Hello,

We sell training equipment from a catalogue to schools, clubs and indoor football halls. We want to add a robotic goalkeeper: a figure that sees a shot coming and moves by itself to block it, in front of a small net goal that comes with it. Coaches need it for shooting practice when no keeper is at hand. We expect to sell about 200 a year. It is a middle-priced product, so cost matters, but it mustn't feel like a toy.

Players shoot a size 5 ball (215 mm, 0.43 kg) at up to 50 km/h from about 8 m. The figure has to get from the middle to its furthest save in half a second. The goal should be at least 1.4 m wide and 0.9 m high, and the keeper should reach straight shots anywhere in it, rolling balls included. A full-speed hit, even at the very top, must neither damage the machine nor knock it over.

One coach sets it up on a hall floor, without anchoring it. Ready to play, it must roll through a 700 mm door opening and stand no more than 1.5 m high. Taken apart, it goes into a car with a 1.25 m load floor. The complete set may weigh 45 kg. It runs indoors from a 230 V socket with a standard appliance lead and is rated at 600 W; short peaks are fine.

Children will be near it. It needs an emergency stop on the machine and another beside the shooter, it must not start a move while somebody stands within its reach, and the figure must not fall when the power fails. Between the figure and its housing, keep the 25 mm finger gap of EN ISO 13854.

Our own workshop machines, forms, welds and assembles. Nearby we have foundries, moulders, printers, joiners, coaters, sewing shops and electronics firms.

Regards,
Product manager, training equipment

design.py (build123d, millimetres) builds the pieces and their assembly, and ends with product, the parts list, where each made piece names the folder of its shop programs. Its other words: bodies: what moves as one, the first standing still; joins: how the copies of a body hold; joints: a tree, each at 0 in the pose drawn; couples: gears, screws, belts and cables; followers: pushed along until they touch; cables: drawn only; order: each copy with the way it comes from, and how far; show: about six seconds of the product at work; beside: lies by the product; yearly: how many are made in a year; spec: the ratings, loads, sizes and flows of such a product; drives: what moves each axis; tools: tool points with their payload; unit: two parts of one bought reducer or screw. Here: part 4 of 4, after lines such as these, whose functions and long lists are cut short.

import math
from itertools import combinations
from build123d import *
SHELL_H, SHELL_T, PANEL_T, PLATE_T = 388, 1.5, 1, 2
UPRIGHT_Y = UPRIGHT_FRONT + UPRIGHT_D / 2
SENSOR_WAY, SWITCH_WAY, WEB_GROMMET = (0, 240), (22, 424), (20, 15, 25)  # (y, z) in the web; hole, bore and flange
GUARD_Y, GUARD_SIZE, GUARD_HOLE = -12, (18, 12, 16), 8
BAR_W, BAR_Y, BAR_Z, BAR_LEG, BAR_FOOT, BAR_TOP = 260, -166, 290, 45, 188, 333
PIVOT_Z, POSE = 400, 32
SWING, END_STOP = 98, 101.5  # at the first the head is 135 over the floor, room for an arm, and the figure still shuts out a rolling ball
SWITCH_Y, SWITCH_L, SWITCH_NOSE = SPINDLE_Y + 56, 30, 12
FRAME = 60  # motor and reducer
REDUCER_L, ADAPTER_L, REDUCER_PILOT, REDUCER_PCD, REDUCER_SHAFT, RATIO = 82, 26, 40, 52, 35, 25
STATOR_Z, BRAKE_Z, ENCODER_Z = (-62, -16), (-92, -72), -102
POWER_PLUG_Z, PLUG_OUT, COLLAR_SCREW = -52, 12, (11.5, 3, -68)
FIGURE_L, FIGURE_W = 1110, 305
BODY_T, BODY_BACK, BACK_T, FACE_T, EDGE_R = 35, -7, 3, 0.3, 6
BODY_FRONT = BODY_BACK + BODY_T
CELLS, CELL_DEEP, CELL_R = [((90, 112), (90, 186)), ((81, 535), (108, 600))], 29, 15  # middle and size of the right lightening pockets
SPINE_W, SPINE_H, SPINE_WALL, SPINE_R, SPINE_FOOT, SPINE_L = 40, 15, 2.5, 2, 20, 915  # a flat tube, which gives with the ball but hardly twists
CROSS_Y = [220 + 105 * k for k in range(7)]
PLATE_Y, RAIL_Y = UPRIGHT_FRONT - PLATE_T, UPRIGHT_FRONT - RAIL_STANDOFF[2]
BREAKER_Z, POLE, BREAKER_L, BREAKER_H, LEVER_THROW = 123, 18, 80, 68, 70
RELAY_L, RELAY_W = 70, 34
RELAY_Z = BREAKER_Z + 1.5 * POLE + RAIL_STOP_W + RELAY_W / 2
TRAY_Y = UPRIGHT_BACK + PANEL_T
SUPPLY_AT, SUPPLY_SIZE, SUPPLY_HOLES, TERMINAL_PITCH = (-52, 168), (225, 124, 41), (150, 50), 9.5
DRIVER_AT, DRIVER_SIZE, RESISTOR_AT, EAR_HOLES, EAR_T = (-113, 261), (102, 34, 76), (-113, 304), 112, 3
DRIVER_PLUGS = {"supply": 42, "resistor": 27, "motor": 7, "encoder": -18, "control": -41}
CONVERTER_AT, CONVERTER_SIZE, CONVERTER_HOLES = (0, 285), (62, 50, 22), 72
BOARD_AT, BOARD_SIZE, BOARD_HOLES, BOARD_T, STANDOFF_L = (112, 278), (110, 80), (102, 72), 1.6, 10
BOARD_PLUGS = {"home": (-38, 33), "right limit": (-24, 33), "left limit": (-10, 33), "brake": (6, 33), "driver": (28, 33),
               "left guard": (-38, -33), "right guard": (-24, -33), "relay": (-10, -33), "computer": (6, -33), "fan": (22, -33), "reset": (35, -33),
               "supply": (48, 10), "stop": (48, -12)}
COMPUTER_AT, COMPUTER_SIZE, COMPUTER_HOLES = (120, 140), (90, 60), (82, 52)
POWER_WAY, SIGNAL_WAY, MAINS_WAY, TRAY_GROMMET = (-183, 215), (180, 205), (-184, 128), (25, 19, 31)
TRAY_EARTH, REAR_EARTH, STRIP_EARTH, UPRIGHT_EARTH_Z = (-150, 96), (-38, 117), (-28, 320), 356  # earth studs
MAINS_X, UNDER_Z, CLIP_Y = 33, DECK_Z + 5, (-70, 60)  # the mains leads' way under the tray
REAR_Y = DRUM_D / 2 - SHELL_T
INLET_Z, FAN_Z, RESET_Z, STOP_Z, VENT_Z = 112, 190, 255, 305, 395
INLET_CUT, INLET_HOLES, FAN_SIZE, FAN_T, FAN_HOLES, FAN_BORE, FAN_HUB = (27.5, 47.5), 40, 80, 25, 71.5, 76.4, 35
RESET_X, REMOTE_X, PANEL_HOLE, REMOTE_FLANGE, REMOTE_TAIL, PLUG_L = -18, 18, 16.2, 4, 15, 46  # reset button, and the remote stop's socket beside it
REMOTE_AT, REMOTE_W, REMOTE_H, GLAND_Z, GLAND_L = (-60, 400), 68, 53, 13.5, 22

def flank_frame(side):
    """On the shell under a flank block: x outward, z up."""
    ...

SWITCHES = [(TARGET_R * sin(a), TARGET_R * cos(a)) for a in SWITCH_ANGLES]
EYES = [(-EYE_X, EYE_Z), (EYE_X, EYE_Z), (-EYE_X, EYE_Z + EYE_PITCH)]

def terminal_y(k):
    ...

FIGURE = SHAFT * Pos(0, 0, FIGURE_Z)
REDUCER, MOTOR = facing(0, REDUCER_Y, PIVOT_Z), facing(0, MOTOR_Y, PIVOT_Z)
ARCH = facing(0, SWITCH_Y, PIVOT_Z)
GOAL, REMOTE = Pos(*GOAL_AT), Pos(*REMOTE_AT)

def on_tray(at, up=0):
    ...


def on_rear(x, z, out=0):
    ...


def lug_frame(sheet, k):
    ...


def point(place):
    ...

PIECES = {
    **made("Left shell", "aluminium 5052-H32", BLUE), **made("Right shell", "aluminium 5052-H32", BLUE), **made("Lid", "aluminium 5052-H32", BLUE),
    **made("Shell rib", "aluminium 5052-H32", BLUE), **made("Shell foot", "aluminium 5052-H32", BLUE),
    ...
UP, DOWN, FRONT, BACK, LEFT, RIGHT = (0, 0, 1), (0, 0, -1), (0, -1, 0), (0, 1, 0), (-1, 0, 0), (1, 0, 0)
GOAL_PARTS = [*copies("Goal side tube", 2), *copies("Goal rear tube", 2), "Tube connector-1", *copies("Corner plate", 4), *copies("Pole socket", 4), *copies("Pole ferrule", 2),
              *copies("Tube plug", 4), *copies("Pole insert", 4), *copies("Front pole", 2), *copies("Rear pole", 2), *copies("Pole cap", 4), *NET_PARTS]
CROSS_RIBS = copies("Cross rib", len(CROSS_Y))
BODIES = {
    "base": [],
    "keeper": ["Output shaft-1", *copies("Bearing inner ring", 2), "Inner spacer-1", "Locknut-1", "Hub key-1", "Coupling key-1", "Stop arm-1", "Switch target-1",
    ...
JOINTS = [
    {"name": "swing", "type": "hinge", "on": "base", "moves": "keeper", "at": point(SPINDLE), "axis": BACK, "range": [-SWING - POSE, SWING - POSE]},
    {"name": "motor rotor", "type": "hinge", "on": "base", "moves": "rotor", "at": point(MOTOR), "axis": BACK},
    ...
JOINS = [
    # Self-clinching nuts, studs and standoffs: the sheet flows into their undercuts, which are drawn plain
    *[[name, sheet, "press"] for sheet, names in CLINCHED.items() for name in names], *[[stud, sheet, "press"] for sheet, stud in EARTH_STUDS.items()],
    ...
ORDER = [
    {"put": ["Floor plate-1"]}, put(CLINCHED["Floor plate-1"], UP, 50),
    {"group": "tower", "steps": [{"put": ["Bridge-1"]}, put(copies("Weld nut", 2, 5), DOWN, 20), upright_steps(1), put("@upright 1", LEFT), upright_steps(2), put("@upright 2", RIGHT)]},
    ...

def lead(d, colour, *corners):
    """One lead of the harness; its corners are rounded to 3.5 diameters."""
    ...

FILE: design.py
def leaving(place, way, length):
    """A terminal, and the corner at the end of the straight stretch before it."""
    return [Vector(place), Vector(place) + Vector(way) * length]


def from_board(plug, length=24):
    x, y = BOARD_PLUGS[plug]
    return leaving(point(on_tray(BOARD_AT, STANDOFF_L - PANEL_T + BOARD_T) * Pos(x, y)), BACK, length)


def from_driver(plug, length=22, up=0):
    return leaving(point(on_tray(DRIVER_AT, DRIVER_SIZE[2] + 10) * Pos(DRIVER_PLUGS[plug], up)), BACK, length)


def from_supply(terminal, length=12, height=26.5):
    return leaving(point(on_tray(SUPPLY_AT, height) * Pos(SUPPLY_SIZE[0] / 2 - 2, terminal_y(terminal))), LEFT, length)


def from_converter(side, up, length):
    return leaving(point(on_tray(CONVERTER_AT, CONVERTER_SIZE[2] + 6) * Pos(-22 * side, up)), BACK, length)


def from_breaker(side, pole, length, height=28):
    return leaving((side * BREAKER_L / 2, RAIL_Y - height, BREAKER_Z + pole * POLE), (side, 0, 0), length)


def from_relay(side, row, length):
    return leaving((side * RELAY_L / 2, RAIL_Y - 18, RELAY_Z + row * 7), (side, 0, 0), length)


def from_rear(x, z, depth, length):
    return leaving((x, REAR_Y - depth, z), FRONT, length)


def from_earth(sheet, k, length):
    place = lug_frame(sheet, k) * Pos(18, 0, 2.4)
    return leaving(place.position, place.x_axis.direction, length)


def from_switch(k, length):
    return leaving(point(ARCH * Pos(*SWITCHES[k], SWITCH_NOSE - SWITCH_L)), BACK, length)


def from_guard(side):
    place = flank_frame(side) * Pos(-5, side * GUARD_Y)
    return leaving(place.position, -place.x_axis.direction, 16)


def from_eye(k, length):
    return leaving((EYES[k][0], BAR_Y + 6, EYES[k][1]), BACK, length)


def from_computer(x, y, height, length):
    return leaving(point(on_tray(COMPUTER_AT, STANDOFF_L - PANEL_T + height) * Pos(x, y)), BACK, length)


def from_motor(side, z, length):
    return leaving(point(MOTOR * Pos(side * (FRAME / 2 + PLUG_OUT), 0, z)), (side, 0, 0), length)


def through_tray(grommet, dx, dz, behind):
    """From the front of the tray to its back."""
    return [(grommet[0] + dx, TRAY_Y + y, grommet[1] + dz) for y in (-22, behind)]


def through_mains_way(terminal):
    """From the front of the tray, straight to a terminal of the supply."""
    corner, end = to(from_supply(terminal, SUPPLY_AT[0] - SUPPLY_SIZE[0] / 2 + 2 - MAINS_WAY[0]))
    return [(corner.X, TRAY_Y - 22, corner.Z), corner, end]


def through_webs(way, dy, dz, *xs):
    """Along x, through the uprights' grommets."""
    return [(x, UPRIGHT_Y + way[0] + dy, way[1] + dz) for x in xs]


def to(corners):
    return corners[::-1]


WIRE, POWER, SENSOR, CORES = 2.6, 3, 3, 4  # 1.5 mm2, 2.5 mm2, three-core and four-core leads
PE, NEUTRAL, LIVE, MINUS, PLUS = 0, 1, 2, (3, 4, 5), (6, 7, 8)  # the supply's terminals

# 230 V, 3 A (6 A in a dive): inlet (switch, 10 A fuse) - the D6 breaker's two lower poles - a grommet of their own - power supply. The third pole is spare, and nothing else is on the breaker.
# Earth: inlet - rear panel - welded chassis - tray - power supply and the 48 V rail's minus; from the chassis's uprights a lead each to both shells, the centre strip and the lid.
# 48 V, 12.5 A (25 A for 5 s), from the power supply, which limits its current: the converter (1 A); and stop relay's contacts - servo driver (10 A, 30 A peak) - motor (10 A rated, 20 A at the peak);
#   the driver's chopper feeds the braking resistor, and it reads the encoder.
# 24 V, 2 A, from the converter to the control board: home and limit switches (inputs), fan, and, through one opening contact of each stop button in series,
#   the relay's coil and the motor's brake (an output each), so that either button drops the drive's supply and sets the brake. Their second contacts open the driver's enable line.
#   The reset button (input) lets the relay pull in again only if its break contact (input) shows that it has dropped. Without the remote stop's plug nothing runs.
# 5 V, 3 A, made on the control board: its controller, which sends step, direction and enable to the driver; the computer, and from its USB sockets both cameras and the range finder;
#   both guard sensors (inputs), which watch the figure's sweep and the goal's mouth on their side, and pass over what is gone within half a second, as ball and figure are.
#   While either sees someone, or is unplugged, a gate on the board stops the step pulses. The cameras and the range finder watch the front.
# A lead ends in a keyed plug, a lug or a ferrule under its terminal's screw; it is drawn to the socket's face, with its cores in one sheath
CABLES = [
    lead(WIRE, "green", *from_rear(0, INLET_Z - 11.5, 32, 14), (-38, 163, 86), *to(from_earth("Rear panel-1", 0, 13))),
    lead(WIRE, "green", *from_earth("Rear panel-1", 1, 10), (-38, 160, 145), *to(from_earth("Floor plate-1", 0, 22))),
    lead(WIRE, "green", *from_earth("Floor plate-1", 1, 14), (-110, 50, 96), *to(from_earth("Electronics tray-1", 1, 22))),
    lead(WIRE, "green", *from_earth("Electronics tray-1", 0, 14), *to(from_supply(PE, 20))),
    lead(WIRE, "green", *from_earth("Electronics tray-1", 2, 12), (-186, 30, 76), *to(from_supply(MINUS[0], 30))),
    lead(WIRE, "green", *from_earth("Upright-1", 0, 11), (-122, -84, UPRIGHT_EARTH_Z), (-122, -150, 350), (-28, -150, 350), *to(from_earth("Centre strip-1", 0, 12))),
    lead(WIRE, "green", *from_earth("Upright-1", 1, 11), (-165, -25, UPRIGHT_EARTH_Z), *to(from_earth("Shell rib-1", 0, 24))),
    lead(WIRE, "green", *from_earth("Upright-2", 1, 11), (185, -84, UPRIGHT_EARTH_Z), *to(from_earth("Shell rib-2", 0, 18))),
    lead(WIRE, "green", *from_earth("Upright-2", 0, 11), (165, -25, UPRIGHT_EARTH_Z), (165, 120, 370), *to(from_earth("Lid-1", 0, 50))),  # slack, to lift the lid
    lead(WIRE, "brown", *from_rear(4, INLET_Z + 14, 32, 25), (MAINS_X + 3, 100, UNDER_Z), (MAINS_X + 3, -108, UNDER_Z), (64, RAIL_Y - 22, UNDER_Z), *to(from_breaker(1, 0, 24, 22))),
    lead(WIRE, "blue", *from_rear(-4, INLET_Z + 14, 32, 25), (MAINS_X - 3, 100, UNDER_Z), (MAINS_X - 3, -114, UNDER_Z), (54, RAIL_Y - 30, UNDER_Z), *to(from_breaker(1, -1, 14, 30))),
    lead(WIRE, "brown", *from_breaker(-1, 0, 100), *through_mains_way(LIVE)),
    lead(WIRE, "blue", *from_breaker(-1, -1, 100), *through_mains_way(NEUTRAL)),
    lead(POWER, "red", *from_supply(PLUS[2], 15), *to(through_tray(POWER_WAY, 5, 1, 26.5)), (-150, -90, 200), *to(from_relay(-1, -1, 95))),
    lead(POWER, "red", *from_relay(-1, 1, 95), (-150, -90, 215), *through_tray(POWER_WAY, -1, 5, 108), *to(from_driver("supply", up=2.5))),
    lead(POWER, "black", *from_supply(MINUS[2]), (-174, 102, 165), (-150, 102, 225), *to(from_driver("supply", up=-2.5))),
    lead(WIRE, "red", *from_supply(PLUS[1]), (-174, 46, 180), (-26, 46, 225), *to(from_converter(-1, 2.5, 24))),
    lead(WIRE, "black", *from_supply(MINUS[1]), (-174, 42, 152), (-18, 42, 220), *to(from_converter(-1, -2.5, 20))),
    lead(CORES, "black", *from_converter(1, 0, 18), *to(from_board("supply", 35))),
    lead(7, "orange", *from_driver("motor", 30), *to(from_motor(-1, POWER_PLUG_Z, 42))),
    lead(6, "black", *from_driver("encoder", 30), *to(from_motor(-1, ENCODER_Z - 8, 36))),
    lead(CORES, "white", *from_driver("resistor"), *to(leaving(point(on_tray(RESISTOR_AT, 20) * Pos(DRIVER_PLUGS["resistor"], 0)), BACK, 88))),
    lead(5, "grey", *from_board("driver", 100), *to(from_driver("control", 24))),
    lead(CORES, "black", *from_board("brake", 60), *to(from_motor(1, sum(BRAKE_Z) / 2, 30))),
    lead(SENSOR, "black", *from_switch(0, 14), (32, -20, 442), *through_webs(SWITCH_WAY, 2.5, 3.5, 46, 150), (150, 28, 370), *to(from_board("home"))),
    lead(SENSOR, "black", *from_switch(1, 16), *through_webs(SWITCH_WAY, 3, -2.5, 41.5, 136), (136, 28, 365), *to(from_board("right limit"))),
    lead(SENSOR, "black", *from_switch(2, 19), (-41.5, -15, 434), (20, -15, 434), *through_webs(SWITCH_WAY, -3.5, 0, 40, 122), (122, -36, 390), (122, 28, 370), *to(from_board("left limit"))),
    lead(SENSOR, "black", *from_guard(-1), *through_webs(SENSOR_WAY, 3.5, 1, -196, 150), *through_tray(SIGNAL_WAY, 0, 6, 34), *to(from_board("left guard"))),
    lead(SENSOR, "black", *from_guard(1), *through_tray(SIGNAL_WAY, 5.5, 2, 44), *to(from_board("right guard", 34))),
    lead(CORES, "grey", *from_relay(1, 1, 100), *through_tray(SIGNAL_WAY, -5, -3.5, 24), *to(from_board("relay"))),
    lead(3.5, "black", *from_eye(1, 32), (150, -118, 205), *through_tray(SIGNAL_WAY, 5, -3.5, 62), *to(from_computer(-35, -13, 15, 30))),
    lead(3.5, "black", *from_eye(0, 25), (-128, -110, 228), *through_webs(SENSOR_WAY, -1, -3.5, -128, 120), (140, -55, 182), (180, -50, 182), *through_tray(SIGNAL_WAY, 0, -6, 52), *to(from_computer(-35, 0, 15, 24))),
    lead(3.5, "black", *from_eye(2, 25), (-128, -110, 250), *through_webs(SENSOR_WAY, -2.5, 2.5, -128, 135), *through_tray(SIGNAL_WAY, -5.5, 3, 42), *to(from_computer(-35, 13, 15, 18))),
    lead(4.5, "grey", *from_board("computer", 30), *to(from_computer(14, 24, 10, 21))),
    lead(SENSOR, "black", *from_board("fan", 50), *to(from_rear(FAN_BORE / 2 - 1, FAN_Z, PANEL_T + FAN_T, 25))),
    lead(SENSOR, "grey", *from_board("reset", 50), *to(from_rear(RESET_X, RESET_Z, 33, 25))),
    lead(CORES, "yellow", *from_board("stop", 60), *to(from_rear(5, STOP_Z + 10, 47, 25))),
    lead(CORES, "yellow", *from_rear(5, STOP_Z - 10, 47, 20), *to(from_rear(REMOTE_X, RESET_Z, REMOTE_TAIL, 52))),
    lead(5, "black", *leaving(point(on_rear(REMOTE_X, RESET_Z, REMOTE_FLANGE + PLUG_L)), BACK, 35), (70, 310, GLAND_Z), *to(leaving(point(REMOTE * Pos(REMOTE_W / 2 + GLAND_L, 0, GLAND_Z)), RIGHT, 80))),
]

product = {
    "name": "Robotic soccer goalkeeper", "yearly": 200, "pieces": PIECES, "bodies": BODIES, "joins": JOINS, "joints": JOINTS,
    "couples": [{"follows": "motor rotor", "drive": "swing", "ratio": RATIO, "between": ["Reducer input-1", "Reducer output-1"], "unit": True}],
    # From 81 degrees on the stop arm presses a plunger in; the unit's own spring brings it out again
    "followers": [{"joint": f"{name} shock absorber", "between": [f"Shock absorber plunger-{k}", "Stop arm-1"], "toward": -1} for k, name in enumerate(("left", "right"), 1)],
    # 1.27 N m x 25 x 0.94; the driver limits the peak to 60. Weight and ball ask 10 N m. The controller shapes each move so that torque and side force together put 35 N m at most on the floor,
    # where the robot's weight holds 56 to 67, as the castors trail: its quickest full dive takes 0.38 s, with 27 N m to start and 51 to stop
    "drives": [{"joint": "swing", "by": ["Motor stator-1", "Motor rotor-1"], "rated": 29.8, "peak": 60, "speed": 720, "brake": True}],
    "tools": [{"on": "Keeper face-1", "at": point(FIGURE * Pos(0, FIGURE_L - FIGURE_W, BODY_FRONT)), "payload_kg": 0.43}],
    "cables": CABLES, "order": ORDER,
    "beside": [*GOAL_PARTS, "Ball-1", "Remote stop box-1", "Remote stop head-1"],
    "show": [{"move": {"swing": angle - POSE}, "seconds": seconds} for angle, seconds in (
        (0, 0.5), (0, 0.3), (-SWING, 0.5), (-SWING, 0.3), (0, 0.7), (SWING, 0.5), (SWING, 0.3), (0, 0.7), (-45, 0.35), (-45, 0.3), (0, 0.5), (0, 0.3), (POSE, 0.3), (POSE, 0.5))],
    "spec": {"grams": 31800, "volts": 230, "watts": 600, "loads": [
        {"joint": "swing", "newton_metres": 60},
        # A ball at 50 km/h presses with about 1000 N for 12 ms; this steady force bends hub and shaft as much (310 N m)
        {"on": "Spine-1", "newtons": 390, "way": BACK, "at": point(FIGURE * Pos(0, FIGURE_L - FIGURE_W, SPINE_H))},
        {"on": CROSS_RIBS[-1], "newtons": 390, "way": BACK, "at": point(FIGURE * Pos(100, CROSS_Y[-1], BODY_BACK + CELL_DEEP))}]},  # the same shot, off the middle
}
